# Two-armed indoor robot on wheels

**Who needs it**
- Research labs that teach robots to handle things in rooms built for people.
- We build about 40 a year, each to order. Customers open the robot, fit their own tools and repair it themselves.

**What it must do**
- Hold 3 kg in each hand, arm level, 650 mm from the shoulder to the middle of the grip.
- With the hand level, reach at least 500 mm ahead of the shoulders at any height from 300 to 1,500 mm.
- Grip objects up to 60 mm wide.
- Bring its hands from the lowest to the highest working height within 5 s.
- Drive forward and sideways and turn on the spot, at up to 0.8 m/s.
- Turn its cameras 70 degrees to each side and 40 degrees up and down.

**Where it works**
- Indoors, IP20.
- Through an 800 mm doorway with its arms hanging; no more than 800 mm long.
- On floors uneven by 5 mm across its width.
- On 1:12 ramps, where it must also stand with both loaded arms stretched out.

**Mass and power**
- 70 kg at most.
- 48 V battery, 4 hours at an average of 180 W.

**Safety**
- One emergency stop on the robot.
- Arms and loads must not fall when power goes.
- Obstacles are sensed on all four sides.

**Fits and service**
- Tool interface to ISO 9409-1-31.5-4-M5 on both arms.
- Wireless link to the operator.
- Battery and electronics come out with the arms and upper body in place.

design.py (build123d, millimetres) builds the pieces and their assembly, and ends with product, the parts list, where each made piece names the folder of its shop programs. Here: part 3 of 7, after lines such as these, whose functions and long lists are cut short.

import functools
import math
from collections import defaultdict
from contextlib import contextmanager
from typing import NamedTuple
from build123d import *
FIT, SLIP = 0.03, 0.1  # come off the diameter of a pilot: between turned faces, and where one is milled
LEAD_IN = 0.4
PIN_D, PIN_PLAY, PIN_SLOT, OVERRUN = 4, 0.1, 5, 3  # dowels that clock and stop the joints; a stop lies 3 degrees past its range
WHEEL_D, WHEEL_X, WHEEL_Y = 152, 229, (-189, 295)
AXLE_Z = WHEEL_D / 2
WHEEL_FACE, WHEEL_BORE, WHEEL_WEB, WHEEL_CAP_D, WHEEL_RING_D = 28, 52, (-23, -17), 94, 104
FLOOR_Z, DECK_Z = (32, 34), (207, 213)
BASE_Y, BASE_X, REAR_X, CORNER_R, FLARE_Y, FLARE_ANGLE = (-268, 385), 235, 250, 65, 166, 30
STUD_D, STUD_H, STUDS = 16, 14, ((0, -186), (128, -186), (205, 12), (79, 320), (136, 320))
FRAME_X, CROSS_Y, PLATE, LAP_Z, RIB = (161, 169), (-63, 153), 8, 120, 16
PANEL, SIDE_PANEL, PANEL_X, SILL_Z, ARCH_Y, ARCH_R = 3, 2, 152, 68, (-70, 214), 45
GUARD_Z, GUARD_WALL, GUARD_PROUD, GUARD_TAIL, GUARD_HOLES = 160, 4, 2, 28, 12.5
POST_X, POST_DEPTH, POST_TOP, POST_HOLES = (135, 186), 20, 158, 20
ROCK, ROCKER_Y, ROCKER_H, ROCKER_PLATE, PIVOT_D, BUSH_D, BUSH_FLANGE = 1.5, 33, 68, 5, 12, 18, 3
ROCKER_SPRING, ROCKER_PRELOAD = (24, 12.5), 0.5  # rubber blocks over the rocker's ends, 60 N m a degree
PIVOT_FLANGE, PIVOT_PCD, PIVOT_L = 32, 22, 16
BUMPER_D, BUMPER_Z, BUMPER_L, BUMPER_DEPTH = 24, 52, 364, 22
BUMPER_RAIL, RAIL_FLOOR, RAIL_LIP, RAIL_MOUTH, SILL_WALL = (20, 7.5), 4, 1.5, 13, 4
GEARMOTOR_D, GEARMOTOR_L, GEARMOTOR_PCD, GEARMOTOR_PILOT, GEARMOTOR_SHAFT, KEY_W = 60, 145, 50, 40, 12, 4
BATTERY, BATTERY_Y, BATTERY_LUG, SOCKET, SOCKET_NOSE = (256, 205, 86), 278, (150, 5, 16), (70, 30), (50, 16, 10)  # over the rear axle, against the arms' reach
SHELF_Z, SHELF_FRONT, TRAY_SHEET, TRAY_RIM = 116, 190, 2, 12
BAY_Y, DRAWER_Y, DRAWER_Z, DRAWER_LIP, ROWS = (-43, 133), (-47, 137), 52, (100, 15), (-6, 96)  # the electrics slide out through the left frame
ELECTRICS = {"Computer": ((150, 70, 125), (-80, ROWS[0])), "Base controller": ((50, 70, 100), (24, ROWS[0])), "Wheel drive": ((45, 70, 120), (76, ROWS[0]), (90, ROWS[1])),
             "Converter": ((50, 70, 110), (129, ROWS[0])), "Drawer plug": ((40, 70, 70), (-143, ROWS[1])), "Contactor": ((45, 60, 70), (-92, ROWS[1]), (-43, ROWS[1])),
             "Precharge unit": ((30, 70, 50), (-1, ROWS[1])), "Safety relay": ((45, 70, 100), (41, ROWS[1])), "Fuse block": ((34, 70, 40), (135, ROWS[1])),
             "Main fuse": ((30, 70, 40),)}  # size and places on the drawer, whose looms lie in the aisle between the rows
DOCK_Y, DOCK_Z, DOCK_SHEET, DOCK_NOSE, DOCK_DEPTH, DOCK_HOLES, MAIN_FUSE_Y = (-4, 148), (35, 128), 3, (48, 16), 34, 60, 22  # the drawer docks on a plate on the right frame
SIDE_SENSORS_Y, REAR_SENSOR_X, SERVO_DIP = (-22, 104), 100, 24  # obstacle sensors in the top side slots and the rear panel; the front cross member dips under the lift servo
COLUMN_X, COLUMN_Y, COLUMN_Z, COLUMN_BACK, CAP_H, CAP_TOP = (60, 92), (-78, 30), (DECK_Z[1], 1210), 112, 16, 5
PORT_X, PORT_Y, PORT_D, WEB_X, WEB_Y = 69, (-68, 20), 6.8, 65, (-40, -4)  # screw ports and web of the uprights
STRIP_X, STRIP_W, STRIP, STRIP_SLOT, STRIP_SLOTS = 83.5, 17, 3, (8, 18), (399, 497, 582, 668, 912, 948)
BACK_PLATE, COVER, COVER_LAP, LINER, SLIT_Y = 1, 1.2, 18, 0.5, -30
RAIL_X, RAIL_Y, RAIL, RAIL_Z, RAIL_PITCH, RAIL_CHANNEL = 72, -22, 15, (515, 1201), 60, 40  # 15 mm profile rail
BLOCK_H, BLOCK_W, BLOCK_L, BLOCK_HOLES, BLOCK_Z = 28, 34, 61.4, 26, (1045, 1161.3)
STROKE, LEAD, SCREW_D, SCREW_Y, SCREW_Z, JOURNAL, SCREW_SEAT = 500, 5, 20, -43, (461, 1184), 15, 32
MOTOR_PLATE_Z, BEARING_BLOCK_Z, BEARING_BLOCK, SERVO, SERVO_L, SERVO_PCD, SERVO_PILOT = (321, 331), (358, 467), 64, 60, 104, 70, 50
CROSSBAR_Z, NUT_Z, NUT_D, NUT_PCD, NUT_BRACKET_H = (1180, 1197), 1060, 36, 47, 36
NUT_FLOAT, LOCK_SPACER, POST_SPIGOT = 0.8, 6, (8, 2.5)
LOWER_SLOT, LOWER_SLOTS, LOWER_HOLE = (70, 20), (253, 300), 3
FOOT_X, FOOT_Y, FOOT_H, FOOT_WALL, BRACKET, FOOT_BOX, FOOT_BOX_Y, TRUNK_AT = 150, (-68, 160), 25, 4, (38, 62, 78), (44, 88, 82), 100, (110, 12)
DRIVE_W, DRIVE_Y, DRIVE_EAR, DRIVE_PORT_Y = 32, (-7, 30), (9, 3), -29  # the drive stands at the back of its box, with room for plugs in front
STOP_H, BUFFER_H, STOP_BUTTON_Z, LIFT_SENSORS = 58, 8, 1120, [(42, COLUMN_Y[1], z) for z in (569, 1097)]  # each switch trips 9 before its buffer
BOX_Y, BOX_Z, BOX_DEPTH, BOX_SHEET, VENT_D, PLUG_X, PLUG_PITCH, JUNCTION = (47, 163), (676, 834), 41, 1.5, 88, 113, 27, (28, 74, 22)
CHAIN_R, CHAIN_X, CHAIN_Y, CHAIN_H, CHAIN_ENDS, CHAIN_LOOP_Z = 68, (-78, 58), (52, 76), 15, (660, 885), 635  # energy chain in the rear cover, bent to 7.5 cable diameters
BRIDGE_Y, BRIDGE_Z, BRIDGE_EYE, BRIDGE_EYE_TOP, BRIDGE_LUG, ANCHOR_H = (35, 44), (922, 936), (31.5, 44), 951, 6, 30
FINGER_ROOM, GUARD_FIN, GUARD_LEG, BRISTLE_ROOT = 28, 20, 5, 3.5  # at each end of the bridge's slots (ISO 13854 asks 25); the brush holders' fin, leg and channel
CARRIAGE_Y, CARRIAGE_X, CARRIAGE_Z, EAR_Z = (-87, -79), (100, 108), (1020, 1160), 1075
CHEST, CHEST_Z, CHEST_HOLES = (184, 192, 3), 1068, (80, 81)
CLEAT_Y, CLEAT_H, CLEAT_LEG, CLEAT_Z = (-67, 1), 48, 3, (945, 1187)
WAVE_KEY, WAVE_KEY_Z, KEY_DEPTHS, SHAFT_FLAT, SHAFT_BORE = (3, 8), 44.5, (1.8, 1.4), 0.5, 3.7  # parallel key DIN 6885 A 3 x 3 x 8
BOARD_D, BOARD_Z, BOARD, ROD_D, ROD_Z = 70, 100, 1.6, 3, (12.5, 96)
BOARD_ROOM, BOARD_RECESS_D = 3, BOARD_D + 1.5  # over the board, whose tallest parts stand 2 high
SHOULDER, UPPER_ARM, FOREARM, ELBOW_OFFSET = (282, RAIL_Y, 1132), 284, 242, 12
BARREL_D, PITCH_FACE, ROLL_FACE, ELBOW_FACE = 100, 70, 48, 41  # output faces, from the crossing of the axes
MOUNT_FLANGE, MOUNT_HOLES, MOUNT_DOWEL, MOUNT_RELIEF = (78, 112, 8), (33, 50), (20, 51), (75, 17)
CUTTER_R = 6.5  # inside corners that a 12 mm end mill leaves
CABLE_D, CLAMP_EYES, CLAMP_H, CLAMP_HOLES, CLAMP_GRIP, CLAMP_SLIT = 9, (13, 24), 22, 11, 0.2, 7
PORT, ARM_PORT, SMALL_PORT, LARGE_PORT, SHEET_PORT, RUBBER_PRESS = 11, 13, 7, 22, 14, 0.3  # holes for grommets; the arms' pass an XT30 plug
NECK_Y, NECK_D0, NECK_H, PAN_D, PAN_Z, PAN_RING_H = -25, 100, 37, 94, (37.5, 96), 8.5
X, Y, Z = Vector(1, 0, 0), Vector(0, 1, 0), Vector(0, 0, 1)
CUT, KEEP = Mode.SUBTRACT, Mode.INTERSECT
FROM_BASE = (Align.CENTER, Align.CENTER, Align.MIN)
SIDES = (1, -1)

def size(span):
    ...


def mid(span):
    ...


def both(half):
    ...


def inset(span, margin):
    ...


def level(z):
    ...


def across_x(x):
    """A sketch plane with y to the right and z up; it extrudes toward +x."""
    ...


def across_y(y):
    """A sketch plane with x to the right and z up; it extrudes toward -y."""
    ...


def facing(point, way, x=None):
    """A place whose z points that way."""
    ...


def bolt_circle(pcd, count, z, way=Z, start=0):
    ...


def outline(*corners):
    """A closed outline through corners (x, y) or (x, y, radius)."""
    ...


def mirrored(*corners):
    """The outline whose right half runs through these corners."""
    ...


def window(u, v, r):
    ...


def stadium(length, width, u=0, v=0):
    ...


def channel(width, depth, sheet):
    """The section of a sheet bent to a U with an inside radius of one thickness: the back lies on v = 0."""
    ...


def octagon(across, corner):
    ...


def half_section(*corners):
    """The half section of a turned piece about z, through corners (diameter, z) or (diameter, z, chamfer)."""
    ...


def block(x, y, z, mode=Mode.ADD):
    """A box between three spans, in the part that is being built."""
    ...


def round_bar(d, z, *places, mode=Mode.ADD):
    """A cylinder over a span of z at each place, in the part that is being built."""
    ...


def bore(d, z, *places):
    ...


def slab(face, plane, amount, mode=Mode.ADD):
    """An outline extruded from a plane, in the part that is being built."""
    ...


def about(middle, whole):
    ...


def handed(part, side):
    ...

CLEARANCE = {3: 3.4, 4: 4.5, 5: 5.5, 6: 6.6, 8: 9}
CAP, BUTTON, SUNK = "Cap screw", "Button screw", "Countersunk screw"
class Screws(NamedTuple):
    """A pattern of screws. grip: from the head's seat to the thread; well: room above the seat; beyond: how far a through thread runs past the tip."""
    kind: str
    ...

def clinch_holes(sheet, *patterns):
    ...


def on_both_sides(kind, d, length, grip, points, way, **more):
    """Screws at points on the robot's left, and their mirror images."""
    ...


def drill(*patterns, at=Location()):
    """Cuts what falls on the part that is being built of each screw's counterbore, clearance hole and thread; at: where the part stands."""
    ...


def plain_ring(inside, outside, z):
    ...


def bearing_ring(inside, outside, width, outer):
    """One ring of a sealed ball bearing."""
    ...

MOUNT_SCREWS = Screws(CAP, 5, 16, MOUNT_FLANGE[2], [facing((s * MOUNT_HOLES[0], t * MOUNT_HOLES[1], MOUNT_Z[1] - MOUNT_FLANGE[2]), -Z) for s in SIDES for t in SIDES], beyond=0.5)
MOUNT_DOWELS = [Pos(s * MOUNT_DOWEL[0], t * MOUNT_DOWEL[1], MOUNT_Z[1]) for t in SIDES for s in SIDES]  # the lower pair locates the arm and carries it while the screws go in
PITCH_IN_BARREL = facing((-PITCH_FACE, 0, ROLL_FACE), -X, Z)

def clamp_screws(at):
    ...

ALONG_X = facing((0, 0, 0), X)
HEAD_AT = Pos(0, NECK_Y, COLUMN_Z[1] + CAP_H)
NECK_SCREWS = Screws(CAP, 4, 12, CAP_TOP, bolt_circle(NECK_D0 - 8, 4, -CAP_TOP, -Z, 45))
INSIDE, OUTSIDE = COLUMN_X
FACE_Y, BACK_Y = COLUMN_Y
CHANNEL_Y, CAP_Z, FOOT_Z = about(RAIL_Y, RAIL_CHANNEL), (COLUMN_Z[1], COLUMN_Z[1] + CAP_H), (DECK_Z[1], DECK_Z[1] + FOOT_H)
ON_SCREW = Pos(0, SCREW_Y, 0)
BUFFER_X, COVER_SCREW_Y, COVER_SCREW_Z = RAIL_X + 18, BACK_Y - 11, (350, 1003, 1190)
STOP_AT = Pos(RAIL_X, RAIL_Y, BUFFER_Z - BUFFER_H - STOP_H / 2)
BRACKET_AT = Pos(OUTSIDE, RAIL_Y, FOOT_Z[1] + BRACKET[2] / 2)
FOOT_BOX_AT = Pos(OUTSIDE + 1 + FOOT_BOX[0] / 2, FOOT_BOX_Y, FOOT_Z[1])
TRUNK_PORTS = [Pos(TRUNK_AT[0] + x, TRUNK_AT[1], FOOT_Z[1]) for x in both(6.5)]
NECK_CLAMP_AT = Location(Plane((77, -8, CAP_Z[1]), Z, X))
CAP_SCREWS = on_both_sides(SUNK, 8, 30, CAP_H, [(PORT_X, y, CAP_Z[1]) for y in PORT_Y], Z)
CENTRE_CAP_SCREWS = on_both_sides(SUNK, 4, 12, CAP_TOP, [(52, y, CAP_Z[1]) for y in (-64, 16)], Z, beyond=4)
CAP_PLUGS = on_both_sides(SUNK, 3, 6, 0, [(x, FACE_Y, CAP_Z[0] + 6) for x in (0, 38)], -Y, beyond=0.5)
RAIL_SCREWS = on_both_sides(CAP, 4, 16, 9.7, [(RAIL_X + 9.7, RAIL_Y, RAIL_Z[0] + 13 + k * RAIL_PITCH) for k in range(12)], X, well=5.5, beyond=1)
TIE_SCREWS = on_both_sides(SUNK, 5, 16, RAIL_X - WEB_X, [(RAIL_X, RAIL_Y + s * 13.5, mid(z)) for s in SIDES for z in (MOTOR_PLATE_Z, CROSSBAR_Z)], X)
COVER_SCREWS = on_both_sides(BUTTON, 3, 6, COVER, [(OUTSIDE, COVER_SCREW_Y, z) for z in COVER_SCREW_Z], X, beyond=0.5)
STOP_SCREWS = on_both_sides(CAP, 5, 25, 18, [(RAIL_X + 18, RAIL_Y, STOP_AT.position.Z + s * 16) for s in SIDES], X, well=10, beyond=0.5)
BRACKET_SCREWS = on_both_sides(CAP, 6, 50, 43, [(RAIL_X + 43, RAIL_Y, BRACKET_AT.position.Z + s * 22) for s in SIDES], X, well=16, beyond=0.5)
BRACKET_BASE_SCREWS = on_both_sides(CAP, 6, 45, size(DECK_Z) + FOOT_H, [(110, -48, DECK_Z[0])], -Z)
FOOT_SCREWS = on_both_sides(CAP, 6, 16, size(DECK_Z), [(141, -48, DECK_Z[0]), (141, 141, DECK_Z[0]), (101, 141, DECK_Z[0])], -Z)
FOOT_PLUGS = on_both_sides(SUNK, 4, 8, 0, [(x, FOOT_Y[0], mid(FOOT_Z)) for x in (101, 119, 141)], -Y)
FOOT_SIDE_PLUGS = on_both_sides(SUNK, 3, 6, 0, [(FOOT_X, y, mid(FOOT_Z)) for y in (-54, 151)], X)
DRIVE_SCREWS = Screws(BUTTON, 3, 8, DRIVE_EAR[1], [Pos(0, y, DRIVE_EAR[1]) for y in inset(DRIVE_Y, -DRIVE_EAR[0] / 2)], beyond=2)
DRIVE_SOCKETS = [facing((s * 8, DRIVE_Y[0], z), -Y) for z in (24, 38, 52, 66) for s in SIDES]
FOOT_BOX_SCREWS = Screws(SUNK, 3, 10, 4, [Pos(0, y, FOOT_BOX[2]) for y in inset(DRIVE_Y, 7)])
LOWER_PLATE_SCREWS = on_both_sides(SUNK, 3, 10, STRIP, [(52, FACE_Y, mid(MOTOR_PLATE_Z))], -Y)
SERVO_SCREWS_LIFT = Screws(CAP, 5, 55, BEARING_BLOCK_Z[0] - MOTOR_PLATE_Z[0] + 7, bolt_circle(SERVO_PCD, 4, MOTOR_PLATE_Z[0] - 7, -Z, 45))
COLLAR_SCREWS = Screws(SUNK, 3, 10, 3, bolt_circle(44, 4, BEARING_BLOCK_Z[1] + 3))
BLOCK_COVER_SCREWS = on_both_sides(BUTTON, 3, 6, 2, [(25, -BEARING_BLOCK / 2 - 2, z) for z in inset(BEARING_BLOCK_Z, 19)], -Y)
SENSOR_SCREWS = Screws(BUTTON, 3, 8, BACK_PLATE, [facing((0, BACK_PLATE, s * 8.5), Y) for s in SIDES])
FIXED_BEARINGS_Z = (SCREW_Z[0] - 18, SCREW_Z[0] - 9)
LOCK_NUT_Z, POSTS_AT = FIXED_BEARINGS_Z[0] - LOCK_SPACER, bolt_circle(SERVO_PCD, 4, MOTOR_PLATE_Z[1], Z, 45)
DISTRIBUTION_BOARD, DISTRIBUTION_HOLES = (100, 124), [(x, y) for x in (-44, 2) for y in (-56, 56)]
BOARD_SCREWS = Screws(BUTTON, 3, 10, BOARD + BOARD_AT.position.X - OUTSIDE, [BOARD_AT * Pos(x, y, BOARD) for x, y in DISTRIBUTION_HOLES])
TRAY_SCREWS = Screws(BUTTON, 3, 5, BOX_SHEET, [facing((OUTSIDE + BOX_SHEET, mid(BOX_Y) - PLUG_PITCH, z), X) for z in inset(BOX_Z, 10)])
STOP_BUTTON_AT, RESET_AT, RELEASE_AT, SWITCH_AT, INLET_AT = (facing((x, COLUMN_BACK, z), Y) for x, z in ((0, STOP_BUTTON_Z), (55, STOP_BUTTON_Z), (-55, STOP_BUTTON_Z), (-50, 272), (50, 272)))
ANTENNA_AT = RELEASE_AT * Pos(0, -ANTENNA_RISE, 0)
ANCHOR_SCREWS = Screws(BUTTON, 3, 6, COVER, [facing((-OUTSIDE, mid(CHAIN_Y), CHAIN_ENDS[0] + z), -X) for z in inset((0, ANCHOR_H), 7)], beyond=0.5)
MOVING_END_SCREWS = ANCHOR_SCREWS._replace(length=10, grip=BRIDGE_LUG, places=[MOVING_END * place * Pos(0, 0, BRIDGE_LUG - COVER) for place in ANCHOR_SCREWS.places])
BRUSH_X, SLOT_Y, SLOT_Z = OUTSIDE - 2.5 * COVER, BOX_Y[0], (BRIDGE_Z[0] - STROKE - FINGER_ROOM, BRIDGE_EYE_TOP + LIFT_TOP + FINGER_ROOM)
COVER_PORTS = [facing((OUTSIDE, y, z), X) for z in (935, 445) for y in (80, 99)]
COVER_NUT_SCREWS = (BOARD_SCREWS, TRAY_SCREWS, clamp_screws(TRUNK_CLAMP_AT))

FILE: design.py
def make_rear_cover():
    with BuildPart() as cover:
        slab(Pos(0, COLUMN_BACK) * Rot(0, 0, 180) * channel(2 * OUTSIDE, COLUMN_BACK - BACK_Y + COVER_LAP - 0.3, COVER), level(COLUMN_Z[0]), size(COLUMN_Z))
        bore(22.3, (-COVER, 0), STOP_BUTTON_AT, SWITCH_AT)
        bore(16.2, (-COVER, 0), INLET_AT, RESET_AT, RELEASE_AT, ANTENNA_AT)
        bore(SHEET_PORT, (-COVER, 0), *COVER_PORTS)
        slab(window((0, SLOT_Y), SLOT_Z, 1), across_x(-OUTSIDE), 2 * OUTSIDE, CUT)  # the chain bridge runs here
        drill(COVER_SCREWS, ANCHOR_SCREWS)
        clinch_holes(COVER, *COVER_NUT_SCREWS)
    return cover.part


def make_slot_guard():
    """The brush's holder. Its fin is a smooth wall beside the bridge's whole stroke, so that the bridge passes no corner of the side box or the ducts."""
    inner, face = OUTSIDE - 4 * COVER, SLOT_Y - COVER
    with BuildPart() as holder:
        slab(outline((inner, face), (OUTSIDE + GUARD_FIN, face), (OUTSIDE + GUARD_FIN, SLOT_Y), (OUTSIDE - COVER, SLOT_Y), (OUTSIDE - COVER, SLOT_Y + GUARD_LEG), (inner, SLOT_Y + GUARD_LEG)),
             level(SLOT_Z[0] + 1), size(SLOT_Z) - 2)
        block(about(BRUSH_X, COVER), (face, face + BRISTLE_ROOT), SLOT_Z, CUT)
    return holder.part


def make_slot_brush():
    with BuildPart() as brush:
        block(both(COVER / 2), (BACK_Y + 0.5, SLOT_Y - COVER + BRISTLE_ROOT), inset(SLOT_Z, 1))
        block(both(COVER), (BACK_Y, BRIDGE_Y[1] + 0.5), inset((BRIDGE_Z[0], BRIDGE_EYE_TOP), -0.5), CUT)
    return brush.part


def make_chain_anchor():
    """An end bracket of the energy chain. The cables are laid in from its open side and tied to it."""
    x, z = CHAIN_X[0], (CHAIN_ENDS[0], CHAIN_ENDS[0] + ANCHOR_H)
    with BuildPart() as anchor:
        block((COVER - OUTSIDE, x + CHAIN_H / 2), CHAIN_Y, z)
        slab(window((x - CABLE_D / 2 - 0.5, x + CHAIN_H), about(mid(CHAIN_Y), 2 * CABLE_D + 1), CABLE_D / 2), level(z[0]), ANCHOR_H, CUT)
        drill(ANCHOR_SCREWS)
    return anchor.part


def side_cap(side):
    with BuildPart() as cap:
        slab(outline((INSIDE, FACE_Y), (OUTSIDE, FACE_Y, 4), (OUTSIDE, BACK_Y), (INSIDE, BACK_Y, 3.5)), level(CAP_Z[0]), CAP_H)
        chamfer(cap.faces().sort_by(Axis.Z)[-1].edges().filter_by(lambda e: e.center().X > INSIDE + 4 and e.center().Y < BACK_Y - 1), 3)
        slab(stadium(30, 18, BUFFER_X - 6, RAIL_Y), level(CAP_Z[0]), 8)  # carries the upper buffer
        block((45, INSIDE), (FACE_Y + 7, BACK_Y - 7), (CAP_Z[0], CAP_Z[1] - CAP_TOP))
        drill(CAP_SCREWS, CENTRE_CAP_SCREWS, clamp_screws(NECK_CLAMP_AT)._replace(beyond=0))
    return handed(cap.part, side)


def make_left_side_cap():
    return side_cap(1)


def make_right_side_cap():
    return side_cap(-1)


def make_centre_cap():
    inside, rear = INSIDE - 0.2, (BACK_Y + 0.3, COLUMN_BACK)
    with BuildPart() as cap:
        slab(mirrored((inside, FACE_Y), (inside, rear[0], 3), (OUTSIDE, rear[0]), (OUTSIDE, rear[1], 3)), level(CAP_Z[0]), CAP_H)
        slab(window(both(OUTSIDE), (FACE_Y + 5, BACK_Y - 4), CUTTER_R), level(CAP_Z[0]), CAP_H - CAP_TOP, CUT)
        slab(window(both(OUTSIDE - 4), inset(rear, 4), CUTTER_R), level(CAP_Z[0]), CAP_H - 3, CUT)
        bore(64, CAP_Z, (0, NECK_Y))
        drill(CENTRE_CAP_SCREWS, CAP_PLUGS)
        drill(NECK_SCREWS, at=HEAD_AT.inverse())
    return cap.part


def tie_outline(front):
    """A plate between the uprights, with tongues that lie on their webs."""
    return mirrored((INSIDE - 0.2, front), (INSIDE - 0.2, WEB_Y[0] + 0.2), (WEB_X, WEB_Y[0] + 0.2), (WEB_X, WEB_Y[1] - 0.2))


def tie_reliefs(z):
    bore(6.4, z, *[(s * (INSIDE - 0.2), WEB_Y[0] - 3) for s in SIDES])


def make_crossbar():
    low, top = CROSSBAR_Z
    with BuildPart() as bar:
        slab(tie_outline(-68), level(low), top - low)
        tie_reliefs(CROSSBAR_Z)
        slab(window(both(22), about(SCREW_Y, 50), 3), level(low), -15)
        bore(SCREW_SEAT + FIT, (low - 15, SCREW_Z[1] + 9), ON_SCREW)
        bore(SCREW_SEAT - 4, CROSSBAR_Z, ON_SCREW)
        for s in SIDES:
            slab(window(about(s * 37, 20), (-60, -14), CUTTER_R), level(low), top - low, CUT)
        drill(TIE_SCREWS)
    return bar.part


def make_motor_plate():
    with BuildPart() as plate:
        slab(tie_outline(FACE_Y + STRIP), level(MOTOR_PLATE_Z[0]), size(MOTOR_PLATE_Z))
        tie_reliefs(MOTOR_PLATE_Z)
        bore(SERVO_PILOT, MOTOR_PLATE_Z, ON_SCREW)
        drill(TIE_SCREWS, LOWER_PLATE_SCREWS)
        drill(SERVO_SCREWS_LIFT, at=ON_SCREW.inverse())
        bore(POST_SPIGOT[0] + SLIP, (-POST_SPIGOT[1] - 0.5, 0), *[ON_SCREW * place for place in POSTS_AT])
    return plate.part


def make_lower_plate():
    with BuildPart() as plate:
        block(both(INSIDE - 0.2), (FACE_Y, FACE_Y + STRIP), (COLUMN_Z[0], MOTOR_PLATE_Z[1]))
        for z in LOWER_SLOTS:
            slab(stadium(*LOWER_SLOT, v=z), across_y(FACE_Y), -STRIP, CUT)
        bore(LOWER_HOLE, (-STRIP, 0), *[facing((s * 52, FACE_Y, z), -Y) for s in SIDES for z in (COLUMN_Z[0] + 10, LOWER_SLOTS[1])])
        drill(LOWER_PLATE_SCREWS)
    return plate.part


def make_motor_post():
    """Its spigots centre the motor plate on the bearing block."""
    (d, reach), high = POST_SPIGOT, BEARING_BLOCK_Z[0] - MOTOR_PLATE_Z[1]
    with BuildPart() as post:
        revolve(half_section((CLEARANCE[5], -reach), (d, -reach, LEAD_IN), (d, 0), (12, 0, LEAD_IN), (12, high, LEAD_IN), (d, high), (d, high + reach, LEAD_IN), (CLEARANCE[5], high + reach)), Axis.Z)
    return post.part


def make_bearing_block():
    low, top = BEARING_BLOCK_Z
    with BuildPart() as housing:
        slab(window(both(BEARING_BLOCK / 2), both(BEARING_BLOCK / 2), 2), level(low), top - low)
        bore(56, (low, LOCK_NUT_Z + 3))
        bore(SCREW_SEAT - 3, BEARING_BLOCK_Z)
        bore(SCREW_SEAT, (FIXED_BEARINGS_Z[0], top))
        slab(window(both(21), (low + 12, LOCK_NUT_Z + 3), CUTTER_R), across_y(BEARING_BLOCK), 2 * BEARING_BLOCK, CUT)  # shows the whole lock nut to its hook spanner
        bore(POST_SPIGOT[0] + SLIP, (0, POST_SPIGOT[1] + 0.5), *bolt_circle(SERVO_PCD, 4, low, Z, 45))
        drill(SERVO_SCREWS_LIFT, COLLAR_SCREWS, BLOCK_COVER_SCREWS)
    return housing.part


def make_bearing_block_cover():
    with BuildPart() as cover:
        slab(window(both(BEARING_BLOCK / 2 - 1), inset(BEARING_BLOCK_Z, 1), 2), across_y(-BEARING_BLOCK / 2), 2)
        drill(BLOCK_COVER_SCREWS)
    return cover.part


def make_bearing_collar():
    """Its flange stands clear of the block, so that the screws clamp the bearings."""
    seat, top = SCREW_Z[0], BEARING_BLOCK_Z[1]
    with BuildPart() as collar:
        revolve(half_section((27.5, seat), (SCREW_SEAT - FIT, seat, LEAD_IN), (SCREW_SEAT - FIT, top + 0.2), (54, top + 0.2), (54, top + 3, LEAD_IN), (31, top + 3), (31, top + 16, 1),
                             (SCREW_D + 1, top + 16), (SCREW_D + 1, seat + 2), (27.5, seat + 2)), Axis.Z)
        drill(COLLAR_SCREWS)
    return collar.part


def make_ball_screw():
    """Its top journal floats in its bearing; the coupling's set screw bears on a flat."""
    (low, top), thread = SCREW_Z, LOCK_NUT_Z - 12
    tracks = [corner for z in range(low + 25, top - 5, LEAD) for corner in ((SCREW_D, z), (SCREW_D - 1, z + 1.8), (SCREW_D - 1, z + 2.4), (SCREW_D, z + 4.2))]  # shallow rings for the ball track
    with BuildPart() as screw:
        revolve(half_section((0, 351), (12, 351, LEAD_IN), (12, thread), (JOURNAL, thread, LEAD_IN), (JOURNAL, low), (SCREW_D, low), *tracks, (SCREW_D, top - 1),
                             (JOURNAL, top - 1), (JOURNAL, COLUMN_Z[1] - 1, LEAD_IN), (0, COLUMN_Z[1] - 1)), Axis.Z)
        block(both(6), (-JOURNAL, SHAFT_FLAT - 6), (351, 366), CUT)
    return screw.part


NUT_SCREWS = Screws(CAP, 6, 20, 10, bolt_circle(NUT_PCD, 4, NUT_Z - 10, -Z, 45))


def make_ball_nut():
    with BuildPart() as nut:
        with BuildSketch(level(NUT_Z - 10)):
            Circle(29)
            Rectangle(60, 44, mode=KEEP)
        extrude(amount=10)
        round_bar(NUT_D - FIT, (NUT_Z, NUT_Z + 41))
        bore(SCREW_D + 0.1, (NUT_Z - 10, NUT_Z + 41))
        drill(NUT_SCREWS)
    return nut.part


def make_lock_nut():
    return plain_ring(JOURNAL, 22, (-10, 0))


def make_lock_nut_spacer():
    return plain_ring(JOURNAL + 0.1, 20, (0, LOCK_SPACER))


def make_thrust_bearing_outer_ring():
    return bearing_ring(JOURNAL, SCREW_SEAT, 9, True)


def make_thrust_bearing_inner_ring():
    return bearing_ring(JOURNAL, SCREW_SEAT, 9, False)


def make_top_bearing_outer_ring():
    return make_thrust_bearing_outer_ring()


def make_top_bearing_inner_ring():
    return make_thrust_bearing_inner_ring()


COUPLING_SCREWS_AT = [facing((0, SHAFT_FLAT - d / 2 - 8, MOTOR_PLATE_Z[1] + z), -Y) for d, z in ((14, 7), (12, 24))]


def make_coupling_set_screw():
    return plain_ring(0, 4, (-8, 0))


def make_coupling():
    low = MOTOR_PLATE_Z[1]
    with BuildPart() as coupling:
        revolve(half_section((14, low), (30, low, 1), (30, low + 35, 1), (12, low + 35), (12, low + 18), (14, low + 18)), Axis.Z)
        bore(4, (-10, 5), *COUPLING_SCREWS_AT)
    return coupling.part


def make_lift_servo_case():
    top = MOTOR_PLATE_Z[0]
    with BuildPart() as case:
        slab(octagon(SERVO, 19), level(top - SERVO_L), SERVO_L - 7)
        slab(window(both(SERVO / 2), both(SERVO / 2), 2), level(top - 7), 7)
        round_bar(SERVO_PILOT - FIT, (top, top + 3))
        bore(14.1, (top - 20, top + 3))
        drill(SERVO_SCREWS_LIFT)
    return case.part


def make_lift_servo_shaft():
    face = MOTOR_PLATE_Z[0]
    with BuildPart() as shaft:
        round_bar(14, (face - 19.9, face + 25))
        block(both(7), (-14, SHAFT_FLAT - 7), (face + 6, face + 25), CUT)
    return shaft.part


def make_lift_rail():
    with BuildPart() as rail:
        slab(Rot(0, 0, -90) * mirrored((7.5, 0), (7.5, 6), (5.5, 8), (5.5, 10), (7.5, 12), (7.5, RAIL)), level(RAIL_Z[0]), size(RAIL_Z))
        drill(RAIL_SCREWS, at=Pos(RAIL_X, RAIL_Y, 0))
    return rail.part


BLOCK_SCREWS = Screws(SUNK, 4, 10, size(CARRIAGE_X) - CLEAT_LEG, [facing((CARRIAGE_X[1] - CLEAT_LEG - RAIL_X, s * BLOCK_HOLES / 2, t * BLOCK_HOLES / 2), X) for s in SIDES for t in SIDES], well=CLEAT_LEG)


def make_rail_block():
    with BuildPart() as slider:
        block((4.3, BLOCK_H), both(BLOCK_W / 2), both(BLOCK_L / 2))
        slab(Rot(0, 0, -90) * mirrored((7.55, 0), (7.55, 6.02), (5.55, 8.02), (5.55, 9.98), (7.55, 11.98), (7.55, RAIL + 0.05)), level(-BLOCK_L), 2 * BLOCK_L, CUT)
        drill(BLOCK_SCREWS)
    return slider.part


def make_lift_stop():  # lies in the rail's channel so that the carriage passes it
    with BuildPart() as stop:
        block((0, CARRIAGE_X[0] - 1 - RAIL_X), both(RAIL_CHANNEL / 2 - 0.5), both(STOP_H / 2))
        drill(STOP_SCREWS, at=STOP_AT)
    return stop.part


def make_lift_buffer():
    with BuildPart() as buffer:
        revolve(half_section((0, 0), (16, 0), (13.4, -BUFFER_H), (0, -BUFFER_H)), Axis.Z)
    return buffer.part


def make_lift_sensor():
    with BuildPart() as sensor:
        block(both(9), (-64, 0), both(13))
        drill(SENSOR_SCREWS)
    return sensor.part


def foot_bar(side):
    x, (low, top) = (OUTSIDE + 0.2, FOOT_X), FOOT_Z
    with BuildPart() as bar:
        slab(window(x, FOOT_Y, 3), level(low), FOOT_H)
        chamfer(bar.faces().sort_by(Axis.Z)[-1].edges(), 1.5)
        slab(window(inset(x, FOOT_WALL), (-39, 130), CUTTER_R), level(low), FOOT_H - FOOT_WALL, CUT)
        round_bar(10, (-DRIVE_SCREWS.length - DRIVE_SCREWS.beyond, -DRIVE_EAR[1]), FOOT_BOX_AT * DRIVE_SCREWS.places[0])  # a boss for the thread
        if side > 0:
            bore(PORT, (-FOOT_H, 0), *TRUNK_PORTS)
        bore(LARGE_PORT, FOOT_Z, (FOOT_BOX_AT.position.X, FOOT_BOX_Y + DRIVE_PORT_Y))
        drill(BRACKET_BASE_SCREWS, FOOT_SCREWS, FOOT_PLUGS, FOOT_SIDE_PLUGS)
        drill(DRIVE_SCREWS._replace(places=DRIVE_SCREWS.places[:1]), DRIVE_SCREWS._replace(places=DRIVE_SCREWS.places[1:], beyond=0), at=FOOT_BOX_AT.inverse())
    return handed(bar.part, side)


def make_left_foot_bar():
    return foot_bar(1)


def make_right_foot_bar():
    return foot_bar(-1)


def make_foot_bracket():
    """The same on both sides: the right one stands on its head."""
    wide, deep, high = BRACKET
    front, rear = FOOT_Y[0] + 2 - RAIL_Y, RAIL_CHANNEL / 2 - 0.5
    with BuildPart() as bracket:
        slab(outline((0.2, front), (wide, front, 4), (wide, rear, 4), (RAIL_X - OUTSIDE, rear), (RAIL_X - OUTSIDE, 3.5 - rear), (0.2, 3.5 - rear)), level(-high / 2), high)
        chamfer(bracket.edges().filter_by(lambda e: abs(e.center().Z) > high / 2 - 0.1 and e.center().X > wide / 2 - 5 and e.center().Y < rear - 0.1), 2.5)
        for s in SIDES:
            block((0, wide), about(-12, 4), (s * (high / 2 - 2.5), s * high), CUT)
        slab(window((-11, 11), both(13), CUTTER_R), across_x(wide), -52, CUT)
        for s in SIDES:
            slab(window((front + 5, -17), about(s * 26, 16), CUTTER_R), across_x(wide), -12, CUT)
        slab(window((front + 5, -17), both(14), CUTTER_R), across_x(wide), 5 - wide, CUT)
        bore(9, (-6, 0), *[facing((wide / 2, front, s * 27), -Y) for s in SIDES])
        x, y, z = (BRACKET_AT.inverse() * BRACKET_BASE_SCREWS.places[0]).position
        drill(BRACKET_BASE_SCREWS._replace(places=[facing((x, y, s * z), -s * Z) for s in SIDES]))
        drill(BRACKET_SCREWS, at=BRACKET_AT)
    return bracket.part


def make_foot_box():
    wide, deep, high = FOOT_BOX
    with BuildPart() as box:
        Box(wide, deep, high, align=FROM_BASE)
        chamfer(box.edges().filter_by(lambda e: e.center().Z > 1), 5)
        block(both(wide / 2 - 4), both(deep / 2 - 4), (0, high - 4), CUT)
        drill(FOOT_BOX_SCREWS)
    return box.part


def foot_unit(sockets):
    """With the box lifted off, its two screws and its sockets are in the open."""
    with BuildPart() as case:
        block(both(DRIVE_W / 2), DRIVE_Y, (0, FOOT_BOX[2] - FOOT_BOX_SCREWS.grip))
        block(both(DRIVE_W / 4), inset(DRIVE_Y, -DRIVE_EAR[0]), (0, DRIVE_EAR[1]))
        for place in sockets:
            slab(window(both(6.5), both(4.5), 1), Plane(place), -5, CUT)
        drill(DRIVE_SCREWS, FOOT_BOX_SCREWS)
    return case.part


def make_lift_drive():
    return foot_unit(DRIVE_SOCKETS)


def make_brake_chopper():
    return foot_unit(DRIVE_SOCKETS[:1])


def panel_nut(d):
    with BuildPart() as nut:
        with BuildSketch():
            RegularPolygon(d / 2 + 2, 6, major_radius=False)
            Circle(d / 2, mode=CUT)
        extrude(amount=-3)
    return nut.part


def make_switch_nut():
    return panel_nut(22)


def make_socket_nut():
    return panel_nut(16)


def make_stop_button():
    with BuildPart() as button:
        revolve(half_section((0, -20), (19, -20), (19, -13), (22, -13), (22, 0), (29.5, 0), (29.5, 11, 1), (22, 11), (22, 20), (40, 22), (40, 37, 4), (0, 39)), Axis.Z)
    return button.part


def make_stop_button_ring():
    return plain_ring(22, 29, (-6, 0))


def contact_block(wide, long, z):
    """It clips on the stem of its switch from behind the panel."""
    with BuildPart() as contacts:
        slab(window(both(wide / 2), both(long / 2), 1.5), level(z[0]), size(z))
        bore(19.1, (-20, z[1]))
    return contacts.part


def make_stop_button_contacts():
    return contact_block(22, 38, (-47, -14))


# ======================================================================== carriage
BLOCKS_AT = [Pos(RAIL_X, RAIL_Y, z) for z in BLOCK_Z]
MOUNT_AT = Pos(SHOULDER) * facing((0, ROLL_FACE, 0), -Y) * PITCH_IN_BARREL
CLEAT_SEAT = CLEAT_Y[0] + 8
EAR_SCREWS = on_both_sides(BUTTON, 4, 16, size(CARRIAGE_Y), [(mid(CARRIAGE_X), CARRIAGE_Y[0], z) for z in (1086, 1116, 1146)], -Y)
NUT_BRACKET_SCREWS = on_both_sides(SUNK, 5, 16, size(CARRIAGE_Y), [(24, CARRIAGE_Y[0], z) for z in inset((NUT_Z, NUT_Z + NUT_BRACKET_H), 8)], -Y)
CHEST_SCREWS = on_both_sides(BUTTON, 5, 10, CHEST[2], [(CHEST_HOLES[0], CARRIAGE_Y[0] - CHEST[2], CHEST_Z + s * CHEST_HOLES[1]) for s in SIDES], -Y, beyond=1.5)
CLEAT_FRONT_SCREWS = Screws(SUNK, 3, 16, 8, [facing((CARRIAGE_X[0] + 2.5, CLEAT_Y[0], s * 17), -Y) for s in SIDES])
CLEAT_SIDE_SCREWS = Screws(SUNK, 3, 6, CLEAT_LEG, [facing((CARRIAGE_X[1], -45, s * 10), X) for s in SIDES], beyond=2.5)
SIDE_PLATE_REAR = 26
BRIDGE_SCREWS = on_both_sides(CAP, 4, 25, BRIDGE_Y[1] - 4.5 - SIDE_PLATE_REAR, [(mid(CARRIAGE_X), BRIDGE_Y[1] - 4.5, BRIDGE_Z[1] - 7)], Y, well=5)
CLEAT_CLAMP_AT = Pos(CARRIAGE_X[1], -10, CLEAT_Z[0]) * Rot(90, 0, 0)
CLEAT_CLAMP_SCREWS = clamp_screws(CLEAT_CLAMP_AT)._replace(length=10, grip=3 + CLEAT_LEG, beyond=1.5)


def side_plate(side):
    low, top, rear = CLEAT_Z[0] - CLEAT_H / 2, CLEAT_Z[1] + CLEAT_H / 2, SIDE_PLATE_REAR
    with BuildPart() as plate:
        slab(outline((CARRIAGE_Y[1], EAR_Z), (-46, CARRIAGE_Z[0], 6), (4, CARRIAGE_Z[0], CUTTER_R), (4, low + CLEAT_H, CUTTER_R), (CLEAT_SEAT, low + CLEAT_H), (CLEAT_SEAT, low), (rear, low, 4), (rear, top, 4),
                     (CLEAT_SEAT, top), (CLEAT_SEAT, CARRIAGE_Z[1] - 0.5, 3.2), (CARRIAGE_Y[1], CARRIAGE_Z[1] - 0.5)), across_x(CARRIAGE_X[0]), size(CARRIAGE_X))
        for z in CLEAT_Z:
            slab(window((CLEAT_SEAT - 10, CLEAT_Y[1] + 1.5), about(z, CLEAT_H + 3), 3.2), across_x(CARRIAGE_X[1]), -CLEAT_LEG, CUT)
            drill(CLEAT_FRONT_SCREWS, CLEAT_SIDE_SCREWS, at=Pos(0, 0, -z))
        bore(24, CARRIAGE_X, facing((0, *SHOULDER[1:]), X))
        bore(BOARD_RECESS_D, (BOARD_Z, BOARD_Z + BOARD + BOARD_ROOM), MOUNT_AT)  # clears the parts on the pitch joint's board
        bore(6.5, CARRIAGE_X, *[facing((0, COVER_SCREW_Y, z), X) for z in COVER_SCREW_Z[1:]])  # for the rear cover's screws
        for at in BLOCKS_AT:
            bore(14, (0, CLEAT_LEG), *[at * place for place in BLOCK_SCREWS.places])
            drill(BLOCK_SCREWS, at=at.inverse())
        drill(MOUNT_SCREWS, at=MOUNT_AT.inverse())
        bore(PIN_D, (0, size(CARRIAGE_X)), *[MOUNT_AT * place for place in MOUNT_DOWELS[2:]])
        drill(EAR_SCREWS, CLEAT_CLAMP_SCREWS, BRIDGE_SCREWS)
    return handed(plate.part, side)


def make_left_side_plate():
    return side_plate(1)


def make_right_side_plate():
    return side_plate(-1)


def make_chain_bridge():
    """It joins the side plates behind the column, has a lug for the chain's moving bracket, and takes each cable past the cover's edge in a snap-in eye."""
    face, eye = MOVING_END_SCREWS.places[0].position.X, (mid(BRIDGE_EYE), CLEAT_Z[0])
    with BuildPart() as bridge:
        block(both(CARRIAGE_X[1] + 2), BRIDGE_Y, BRIDGE_Z)
        slab(outline((BRIDGE_Y[0], CHAIN_ENDS[1], 4), (CHAIN_Y[1], CHAIN_ENDS[1], 4), (CHAIN_Y[1], CHAIN_ENDS[1] + ANCHOR_H, 4), (BRIDGE_Y[1], BRIDGE_Z[0] + 4), (BRIDGE_Y[0], BRIDGE_Z[0] + 4)),
             across_x(face), -BRIDGE_LUG)
        for s in SIDES:
            block((s * (CARRIAGE_X[0] - 2), s * (CARRIAGE_X[1] + 2)), (SIDE_PLATE_REAR, BRIDGE_Y[1]), BRIDGE_Z)
            block((s * (OUTSIDE - 2.5), s * (OUTSIDE + 5)), BRIDGE_EYE, (BRIDGE_Z[0], BRIDGE_EYE_TOP))
        bore(CABLE_D - CLAMP_GRIP, both(CARRIAGE_X[0]), facing((0, *eye), X))
        block(both(CARRIAGE_X[0]), about(eye[0], CLAMP_SLIT), (eye[1], eye[1] + CABLE_D), CUT)
        drill(BRIDGE_SCREWS, MOVING_END_SCREWS)
    return bridge.part


def make_cleat():
    inner, outer, through = OUTSIDE + 1, CARRIAGE_X[1], CLEAT_Z[1] - SHOULDER[2] - MOUNT_HOLES[1]
    with BuildPart() as cleat:
        slab(outline((inner, CLEAT_Y[0]), (outer - 1, CLEAT_Y[0]), (outer, CLEAT_Y[0] + 1), (outer, CLEAT_Y[1]), (outer - CLEAT_LEG, CLEAT_Y[1]), (outer - CLEAT_LEG, CLEAT_SEAT), (inner, CLEAT_SEAT)), level(-CLEAT_H / 2), CLEAT_H)
        bore(CLEARANCE[5], (inner, outer), *[facing((0, RAIL_Y - MOUNT_HOLES[0], s * through), X) for s in SIDES])
        drill(CLEAT_FRONT_SCREWS, CLEAT_SIDE_SCREWS)
        drill(CLEAT_CLAMP_SCREWS, at=Pos(0, 0, CLEAT_Z[0]))
    return cleat.part


def make_carriage_plate():
    low, top = CHEST_Z - CHEST[1] / 2 + 5, CARRIAGE_Z[1]
    with BuildPart() as plate:
        slab(mirrored((88, low, 8), (88, EAR_Z, 4), (CARRIAGE_X[1], EAR_Z), (CARRIAGE_X[1], top)), across_y(CARRIAGE_Y[1]), size(CARRIAGE_Y))
        for z in ((low + 14, NUT_Z - 12), (NUT_Z + NUT_BRACKET_H + 10, top - 14)):
            slab(window(both(66), z, 10), across_y(CARRIAGE_Y[1]), size(CARRIAGE_Y), CUT)
        drill(EAR_SCREWS, NUT_BRACKET_SCREWS, CHEST_SCREWS)
    return plate.part


def make_chest_plate():
    with BuildPart() as plate:
        slab(window(both(CHEST[0] / 2), about(CHEST_Z, CHEST[1]), 12), across_y(CARRIAGE_Y[0]), CHEST[2])
        drill(CHEST_SCREWS)
    return plate.part


def make_nut_bracket():
    """The nut floats in its bore, and is tightened where the screw puts it after a run through the stroke."""
    with BuildPart() as bracket:
        slab(mirrored((31, CARRIAGE_Y[1]), (31, SCREW_Y + 27, 14)), level(NUT_Z), NUT_BRACKET_H)
        bore(NUT_D + NUT_FLOAT, (NUT_Z, NUT_Z + NUT_BRACKET_H), ON_SCREW)
        drill(NUT_BRACKET_SCREWS)
        drill(NUT_SCREWS, at=ON_SCREW.inverse())
    return bracket.part


# ======================================================================== side box
BOX_X = (OUTSIDE, OUTSIDE + BOX_DEPTH)

PLUGS_AT = [facing((PLUG_X, mid(BOX_Y) + (k - 1.5) * PLUG_PITCH, BOX_Z[0]), -Z) for k in range(4)]
JUNCTION_AT = Pos(OUTSIDE + 3 + JUNCTION[0] / 2, BOX_Y[0] + 6 + JUNCTION[1] / 2, BOX_Z[1])
OUTLETS = [Pos(0, (k - 1.5) * 17, JUNCTION[2]) for k in range(4)]
JUNCTION_SCREWS = Screws(BUTTON, 3, 8, BOX_SHEET, [facing((0, s * 30, -BOX_SHEET), -Z) for s in SIDES])
LID_SCREWS = Screws(BUTTON, 3, 5, BOX_SHEET, [facing((BOX_X[1] - 14, y, z), way) for y, way in zip(BOX_Y, (-Y, Y)) for z in inset(BOX_Z, 21)])
DUCT_Y, DUCT_Z, DUCT_W = 58, (420, 900), 22
SLEEVE_Z, BAND_AT = (606, 566), Pos(PLUG_X + 3, 84, 500)
BOX_BACK = Pos(OUTSIDE, mid(BOX_Y), mid(BOX_Z))


def make_box_tray():
    wide, high, depth = size(BOX_Y) - 2 * BOX_SHEET, size(BOX_Z), BOX_DEPTH - BOX_SHEET - 0.3
    with BuildPart() as tray:
        slab(channel(high, depth, BOX_SHEET), Plane(BOX_BACK.position, Z, Y).offset(3.5 - wide / 2), wide - 7)
        slab(channel(wide, depth - 3, BOX_SHEET), Plane(BOX_BACK.position, -Y, Z).offset(4 - high / 2), high - 8)
        bore(16.2, (-BOX_SHEET, 0), *PLUGS_AT)
        slab(stadium(14, 44), Plane(JUNCTION_AT), -BOX_SHEET, CUT)
        drill(BOARD_SCREWS, TRAY_SCREWS)
        clinch_holes(BOX_SHEET, LID_SCREWS)
        drill(JUNCTION_SCREWS, at=JUNCTION_AT.inverse())
    return tray.part


def make_box_lid():
    face = Plane((BOX_X[1], mid(BOX_Y), mid(BOX_Z)), Y, X)
    with BuildPart() as lid:
        slab(channel(size(BOX_Y), BOX_DEPTH - 0.5, BOX_SHEET), Plane(face.origin, Y, Z).offset(-size(BOX_Z) / 2), size(BOX_Z))
        with BuildSketch(face):
            for ring in range(8):
                with PolarLocations(ring * (VENT_D - 4) / 14, max(6 * ring, 1), 15 * ring):
                    Circle(1.8)
        extrude(amount=-BOX_SHEET, mode=CUT)
        drill(LID_SCREWS)
    return lid.part


def make_distribution_board():
    with BuildPart() as board:
        Box(*DISTRIBUTION_BOARD, BOARD, align=FROM_BASE)
        bore(3.2, (0, BOARD), *DISTRIBUTION_HOLES)
    return board.part


def make_box_fan():
    with BuildPart() as fan:
        slab(window(both(30), both(30), 4), level(0), 10)
        bore(57, (0, 10))
        round_bar(24, (0, 10))
        for turn in range(0, 180, 45):
            slab(Rot(0, 0, turn) * window(both(29), both(2), 0.5), level(7), 3)
    return fan.part


def make_box_plug():
    """An M16 socket in its panel, with the plug on it."""
    with BuildPart() as plug:
        revolve(half_section((0, -12), (16, -12), (16, 0), (19, 0), (19, 16, 1), (14, 16), (13, 24), (0, 24)), Axis.Z)
    return plug.part


def make_signal_plug():
    return make_box_plug()


def make_network_plug():
    return make_box_plug()


def make_junction_block():
    with BuildPart() as junction:
        slab(window(both(JUNCTION[0] / 2), both(JUNCTION[1] / 2), 2), level(0), JUNCTION[2])
        bore(12, (-9, 0), *OUTLETS)
        drill(JUNCTION_SCREWS)
    return junction.part


def make_junction_plug():
    with BuildPart() as plug:
        revolve(half_section((0, -8), (12, -8), (12, 0), (14.5, 0), (14.5, 12, 1), (12, 12), (11, 26), (0, 26)), Axis.Z)
    return plug.part


def make_camera_plug():
    return make_junction_plug()


def make_cable_duct():
    with BuildPart() as duct:
        block((0, 14), both(DUCT_W / 2), (0, 230))
        block((1.2, 12.8), both(DUCT_W / 2 - 1.2), (0, 230), CUT)
    return duct.part


def make_sleeve():
    return plain_ring(CABLE_D + 0.2, CABLE_D + 5, (0, 34))


def make_cable_band():
    with BuildPart() as band:
        slab(stadium(CABLE_D + 4, 4 * CABLE_D + 10), level(-11), 22)
        slab(stadium(CABLE_D + 1, 4 * CABLE_D + 7), level(-11), 22, CUT)
    return band.part

# ======================================================================== base
FRONT, REAR = BASE_Y
FRAME_AT, FRAME_Y, FRAME_Z = Pos(mid(FRAME_X), 0, 0), inset(BASE_Y, POST_DEPTH), (FLOOR_Z[1], DECK_Z[0])
FLARE_END = FLARE_Y + (REAR_X - BASE_X) / math.tan(math.radians(FLARE_ANGLE))
ROCKER_AT = Pos(0, WHEEL_Y[1], AXLE_Z)
ROCKER_FACE = ROCKER_Y + ROCKER_PLATE
HANGER_Y = ROCKER_FACE + BUSH_FLANGE + 0.3 + PLATE / 2
ROCKER_STOP = AXLE_Z + ROCKER_H / 2 * math.cos(math.radians(ROCK)) + FRAME_X[1] * math.sin(math.radians(ROCK))
ROCKER_SPRING_Z = AXLE_Z + ROCKER_H / 2 - ROCKER_PRELOAD
POST_Z, GUARD_MID = (SILL_Z + POST_TOP) / 2, (GUARD_Z + DECK_Z[0]) / 2
ENDS = ((FRONT, -Y), (REAR, Y))
HANGERS_Y = [WHEEL_Y[1] + s * HANGER_Y for s in SIDES]
EDGE_POINTS = [(mid(FRAME_X), y) for y in (-230, -120, 45, 228, 350)] + [(215, y) for y in CROSS_Y]
FLOOR_SCREWS = on_both_sides(BUTTON, 4, 12, size(FLOOR_Z), [(x, y, FLOOR_Z[0]) for x, y in EDGE_POINTS + [(0, y) for y in CROSS_Y] + [(20, y) for y in HANGERS_Y]], -Z)
DECK_SCREWS = on_both_sides(SUNK, 4, 16, size(DECK_Z), [(x, y, DECK_Z[1]) for x, y in EDGE_POINTS + [(0, CROSS_Y[1])]], Z)
STUD_SCREWS = on_both_sides(SUNK, 6, 12, size(DECK_Z), [(x, y, DECK_Z[0]) for x, y in STUDS], -Z, beyond=5)
SIDE_SCREWS = on_both_sides(BUTTON, 4, 10, SIDE_PANEL, [(BASE_X, y, z) for y in CROSS_Y for z in (52, 88, 140)] + [(BASE_X, CROSS_Y[1], 180)], X)
HANGER_SCREWS = on_both_sides(CAP, 4, 20, PLATE, [(FRAME_X[1], y, z) for y in HANGERS_Y for z in (62, SHELF_Z - 10)], X)
SHELF_SCREWS = on_both_sides(SUNK, 3, 8, TRAY_SHEET, [(100, y, SHELF_Z + TRAY_SHEET) for y in HANGERS_Y], Z)
BATTERY_AT, LUG_Y = Pos(0, BATTERY_Y, SHELF_Z + TRAY_SHEET), HANGERS_Y[0] + PLATE / 2
BATTERY_SCREWS = on_both_sides(CAP, 5, 12, BATTERY_LUG[1], [(60, LUG_Y + BATTERY_LUG[1], SHELF_Z - 7)], Y, beyond=1.5)
SOCKET_AT = facing((0, CROSS_Y[1] + PLATE / 2, BATTERY_AT.position.Z + BATTERY[2] / 2), Y)
SOCKET_SCREWS = Screws(CAP, 4, 16, PLATE, [facing((0, s * 9, -PLATE), -Z) for s in SIDES])
DRAWER_SCREWS = Screws(BUTTON, 4, 10, TRAY_SHEET, [facing((FRAME_X[1] + TRAY_SHEET, mid(BAY_Y) + s * 35, DRAWER_Z - 9.5), X) for s in SIDES], beyond=0.5)
DOCK_SCREWS = on_both_sides(BUTTON, 4, 10, DOCK_SHEET, [(FRAME_X[1] + DOCK_SHEET, *at) for at in [tuple(place.position)[1:] for place in DRAWER_SCREWS.places] + [(141.5, 80), (141.5, 115)]], X, beyond=1.5)
DOCK_AT, MAIN_FUSE_AT = (facing((-FRAME_X[1] - DOCK_SHEET, y, DRAWER_Z + TRAY_SHEET + ELECTRICS["Drawer plug"][0][2] / 2), -X) for y in (ROWS[1], MAIN_FUSE_Y))
DOCK_SOCKET_SCREWS = Screws(BUTTON, 3, 8, DOCK_SHEET, [facing((s * DOCK_HOLES / 2, t * DOCK_HOLES / 2, -DOCK_SHEET), -Z) for s in SIDES for t in SIDES])
ROCKER_SCREWS = Screws(BUTTON, 4, 16, ROCKER_PLATE, [facing((s * mid(FRAME_X), t * ROCKER_FACE, u * 27), t * Y) for s in SIDES for t in SIDES for u in SIDES])
GEARMOTOR_SCREWS = Screws(CAP, 4, 20, 5 + PLATE, bolt_circle(GEARMOTOR_PCD, 4, 5))
WHEEL_SCREWS = Screws(CAP, 5, 12, size(WHEEL_WEB), bolt_circle(32, 4, WHEEL_WEB[1], Z, 45), beyond=2.5)
WHEEL_CAP_SCREW = Screws(SUNK, 4, 12, 6, bolt_circle(68, 1, WHEEL_FACE + 6, Z, 290), beyond=1)
ON_AXLE = Pos(0, 0, WHEEL_X - FRAME_X[1])


def end_screws(kind, d, length, grip, points, proud=0, **more):
    """Screws from the front and from the rear, at points (x, z)."""
    sets = [on_both_sides(kind, d, length, grip, [(x, y + proud * way.Y, z) for x, z in points], way, **more) for y, way in ENDS]
    return sets[0]._replace(places=sets[0].places + sets[1].places)


POST_SCREWS = end_screws(CAP, 4, 25, POST_DEPTH - 4.5, [(mid(FRAME_X), POST_Z + s * POST_HOLES) for s in SIDES], -4.5, well=5)
PANEL_SCREWS = end_screws(SUNK, 3, 10, PANEL, [(PANEL_X - 9, POST_Z + s * POST_HOLES) for s in SIDES])
SILL_SCREWS = end_screws(CAP, 4, 25, POST_DEPTH - 4.5, [(mid(FRAME_X), BUMPER_Z)], -4.5, well=5)
BUMPER_SCREWS = on_both_sides(BUTTON, 4, 8, SILL_WALL, [(x, FRONT + SILL_WALL, BUMPER_Z) for x in (45, 135)], Y, beyond=0.1)
GUARD_END_SCREWS = end_screws(SUNK, 4, 12, GUARD_WALL, [(mid(FRAME_X), GUARD_MID + s * GUARD_HOLES) for s in SIDES], GUARD_PROUD)
GUARD_TAILS = ((BASE_X, FRONT + CORNER_R + GUARD_TAIL - 10), (REAR_X, REAR - CORNER_R - GUARD_TAIL + 10))
GUARD_SIDE_SCREWS = on_both_sides(BUTTON, 3, 6, GUARD_PROUD, [(x + GUARD_PROUD, y, GUARD_MID + s * GUARD_HOLES) for x, y in GUARD_TAILS for s in SIDES], X)
SIDE_PLUGS = on_both_sides(BUTTON, 3, 5, 0, [(x, y, GUARD_MID) for x, y in ((BASE_X, -130), (REAR_X, 225), (REAR_X, 270))], X)
PIVOT_SCREWS = Screws(BUTTON, 4, 10, 3, bolt_circle(PIVOT_PCD, 2, 3), beyond=1.5)
BUMPER_LEAD = (114, FRONT, BUMPER_Z)


def axle_at(side, y):
    return facing((side * FRAME_X[1], y, AXLE_Z), side * X)


def case_screws(name):
    (_, deep, _), *places = ELECTRICS[name]
    sheet = TRAY_SHEET if places else DOCK_SHEET
    return Screws(BUTTON, 3, 8, sheet, [facing((0, s * (deep / 2 - 10), -sheet), -Z) for s in SIDES])


def make_floor():
    wing, edge, tip = inset(CROSS_Y, -PLATE / 2 - 3), FRAME_X[1] + 1.5, BASE_X - SIDE_PANEL - 0.3
    with BuildPart() as floor:
        slab(mirrored((edge, FRAME_Y[0]), (edge, wing[0], 5), (tip, wing[0]), (tip, wing[1]), (edge, wing[1], 5), (edge, FRAME_Y[1])), level(FLOOR_Z[0]), size(FLOOR_Z))
        for s in SIDES:
            for y in ((-42, 132), (-226, -88), (170, 236), (264, 326)):
                for x in range(18, 139, 20):  # slots too narrow for a 12.5 mm probe
                    slab(stadium(10, size(y), s * x, mid(y)), level(FLOOR_Z[0]), size(FLOOR_Z), CUT)
        drill(FLOOR_SCREWS)
    return floor.part


def make_electrics_drawer():
    t, (wide, high), end, top = TRAY_SHEET, DRAWER_LIP, FRAME_X[1], DRAWER_Z + TRAY_SHEET
    with BuildPart() as drawer:
        slab(channel(size(DRAWER_Y), TRAY_RIM, t), Plane((t - end, mid(DRAWER_Y), DRAWER_Z), Y, X), 2 * end - 3 * t)
        slab(outline((0, DRAWER_Z), (end, DRAWER_Z, t), (end, DRAWER_Z - high), (end + t, DRAWER_Z - high), (end + t, top, 2 * t), (0, top)), across_y(mid(BAY_Y) + wide / 2), wide)
        drill(DRAWER_SCREWS)
        for name, (_, *places) in ELECTRICS.items():
            for x, y in places:
                drill(case_screws(name), at=Pos(-x, -y, -top))
    return drawer.part


def make_dock_plate():
    """It carries the drawer's socket, on which every fixed cable ends, and the main fuse."""
    with BuildPart() as plate:
        slab(window(DOCK_Y, DOCK_Z, 5), across_x(-FRAME_X[1]), -DOCK_SHEET)
        slab(window(both(DOCK_NOSE[0] / 2 + 2), both(DOCK_NOSE[0] / 2 + 2), 5), Plane(DOCK_AT), -DOCK_SHEET, CUT)
        drill(DOCK_SCREWS)
        drill(DOCK_SOCKET_SCREWS, at=DOCK_AT.inverse())
        drill(case_screws("Main fuse"), at=MAIN_FUSE_AT.inverse())
    return plate.part


def make_battery_shelf():
    with BuildPart() as shelf:
        slab(channel(BATTERY[0] + 4 * TRAY_SHEET + 1, TRAY_RIM, TRAY_SHEET), Plane((0, LUG_Y, SHELF_Z), X, -Y), LUG_Y - SHELF_FRONT)
        slab(window(both(84), inset((SHELF_FRONT, LUG_Y), 18), 12), level(SHELF_Z), TRAY_SHEET, CUT)
        drill(SHELF_SCREWS)
    return shelf.part


def make_side_frame():
    (low, top), (front, rear), nose = FRAME_Z, FRAME_Y, inset(BASE_Y, GUARD_WALL - GUARD_PROUD)
    notch, plane = about(WHEEL_Y[1], 2 * ROCKER_FACE + 6), across_x(-PLATE / 2)
    with BuildPart() as frame:
        slab(outline((front, low), (notch[0], low), (notch[0], ROCKER_STOP), (notch[1], ROCKER_STOP), (notch[1], low), (rear, low), (rear, GUARD_Z), (nose[1], GUARD_Z), (nose[1], top),
                     (nose[0], top), (nose[0], GUARD_Z), (front, GUARD_Z)), plane, PLATE)
        for y, z in (((-228, -84), (122, top - RIB)), ((-146, -84), (low + RIB, 108)), (BAY_Y, (low + RIB, top - RIB)), ((174, notch[0] - RIB), (low + RIB, top - RIB)),
                     ((notch[0], rear - 20), (ROCKER_STOP + RIB + 6, top - RIB))):
            slab(window(y, z, 10), plane, PLATE, CUT)
        for y in CROSS_Y:
            block(both(PLATE), about(y, PLATE + 0.2), (LAP_Z, top), CUT)
        block(both(PLATE), inset(DRAWER_Y, -0.4), (DRAWER_Z, DRAWER_Z + TRAY_RIM + 0.5), CUT)
        block(both(PLATE), about(WHEEL_Y[1], ROCKER_SPRING[0] + 2), (AXLE_Z, ROCKER_SPRING_Z + ROCKER_SPRING[1]), CUT)
        bore(GEARMOTOR_PILOT, both(PLATE), facing((0, WHEEL_Y[0], AXLE_Z), X))
        drill(FLOOR_SCREWS, DECK_SCREWS, POST_SCREWS, SILL_SCREWS, GUARD_END_SCREWS, HANGER_SCREWS, DRAWER_SCREWS, DOCK_SCREWS, at=FRAME_AT)
        drill(GEARMOTOR_SCREWS, at=axle_at(1, WHEEL_Y[0]).inverse() * FRAME_AT)
    return frame.part


def cross_member(y, opening):
    """opening: the corners of its left main window."""
    (low, top), end, plane = FRAME_Z, BASE_X - SIDE_PANEL, across_y(PLATE / 2)
    with BuildPart() as member:
        block(both(end), both(PLATE / 2), FRAME_Z)
        for s in SIDES:
            block(about(s * mid(FRAME_X), PLATE + 0.2), both(PLATE), (low, LAP_Z + 0.2), CUT)
            slab(outline(*[(s * x, z, 10) for x, z in opening]), plane, PLATE, CUT)
            slab(window(about(s * 200, 36), (low + RIB, top - RIB), 10), plane, PLATE, CUT)
        drill(FLOOR_SCREWS, DECK_SCREWS, SIDE_SCREWS, at=Pos(0, y, 0))
    return member.part


def make_cross_member():
    low, top = FRAME_Z[0] + RIB, FRAME_Z[1] - RIB - 4
    with BuildPart() as member:
        add(cross_member(CROSS_Y[1], ((8, low), (146, low), (146, top), (8, top))))
        drill(SOCKET_SCREWS, at=SOCKET_AT.inverse() * Pos(0, CROSS_Y[1], 0))
    return member.part


def make_front_cross_member():
    """With the drawer out, the lift servo drops 28 into the dip, moves 15 back and comes down into the bay."""
    low, top, half = FRAME_Z[0] + RIB, FRAME_Z[1], SERVO / 2 + 4
    sill = top - SERVO_DIP
    with BuildPart() as member:
        add(cross_member(CROSS_Y[0], ((8, low), (146, low), (146, top - 26), (half + 34, top - 26), (half + 12, sill - RIB), (8, sill - RIB))))
        slab(mirrored((half, sill, 5), (half + 12, top)), across_y(PLATE / 2), PLATE, CUT)
        for s in SIDES:
            block(about(s * PORT_X, 20), both(PLATE), (top - 10, top), CUT)
    return member.part


def make_rocker_hanger():
    """Two span the frames, with the rocker between them and the battery's shelf on top."""
    with BuildPart() as hanger:
        block(both(FRAME_X[0]), both(PLATE / 2), (FRAME_Z[0], SHELF_Z))
        for s in SIDES:
            slab(window(about(s * 84, 114), (FRAME_Z[0] + 10, SHELF_Z - 14), 10), across_y(PLATE / 2), PLATE, CUT)
        bore(PIVOT_D, both(PLATE), facing((0, 0, AXLE_Z), Y))
        drill(PIVOT_SCREWS, at=facing((0, PLATE / 2, AXLE_Z), Y).inverse())
        drill(FLOOR_SCREWS, HANGER_SCREWS, SHELF_SCREWS, BATTERY_SCREWS, at=Pos(0, HANGERS_Y[0], 0))
    return hanger.part


def make_rocker_spring():
    with BuildPart() as spring:
        Box(PLATE, *ROCKER_SPRING, align=FROM_BASE)
    return spring.part


def make_rocker_plate():
    with BuildPart() as plate:
        block(both(FRAME_X[1]), (ROCKER_Y, ROCKER_FACE), both(ROCKER_H / 2))
        for s in SIDES:
            slab(window(about(s * 88, 120), both(ROCKER_H / 2 - 13), 12), across_y(ROCKER_FACE), ROCKER_PLATE, CUT)
        bore(BUSH_D, (0, ROCKER_FACE), facing((0, 0, 0), Y))
        drill(ROCKER_SCREWS)
    return plate.part


def make_rocker_end():
    with BuildPart() as end:
        block(FRAME_X, both(ROCKER_Y), both(ROCKER_H / 2))
        bore(GEARMOTOR_PILOT, FRAME_X, ALONG_X)
        drill(ROCKER_SCREWS)
        drill(GEARMOTOR_SCREWS, at=facing((FRAME_X[1], 0, 0), X).inverse())
    return end.part
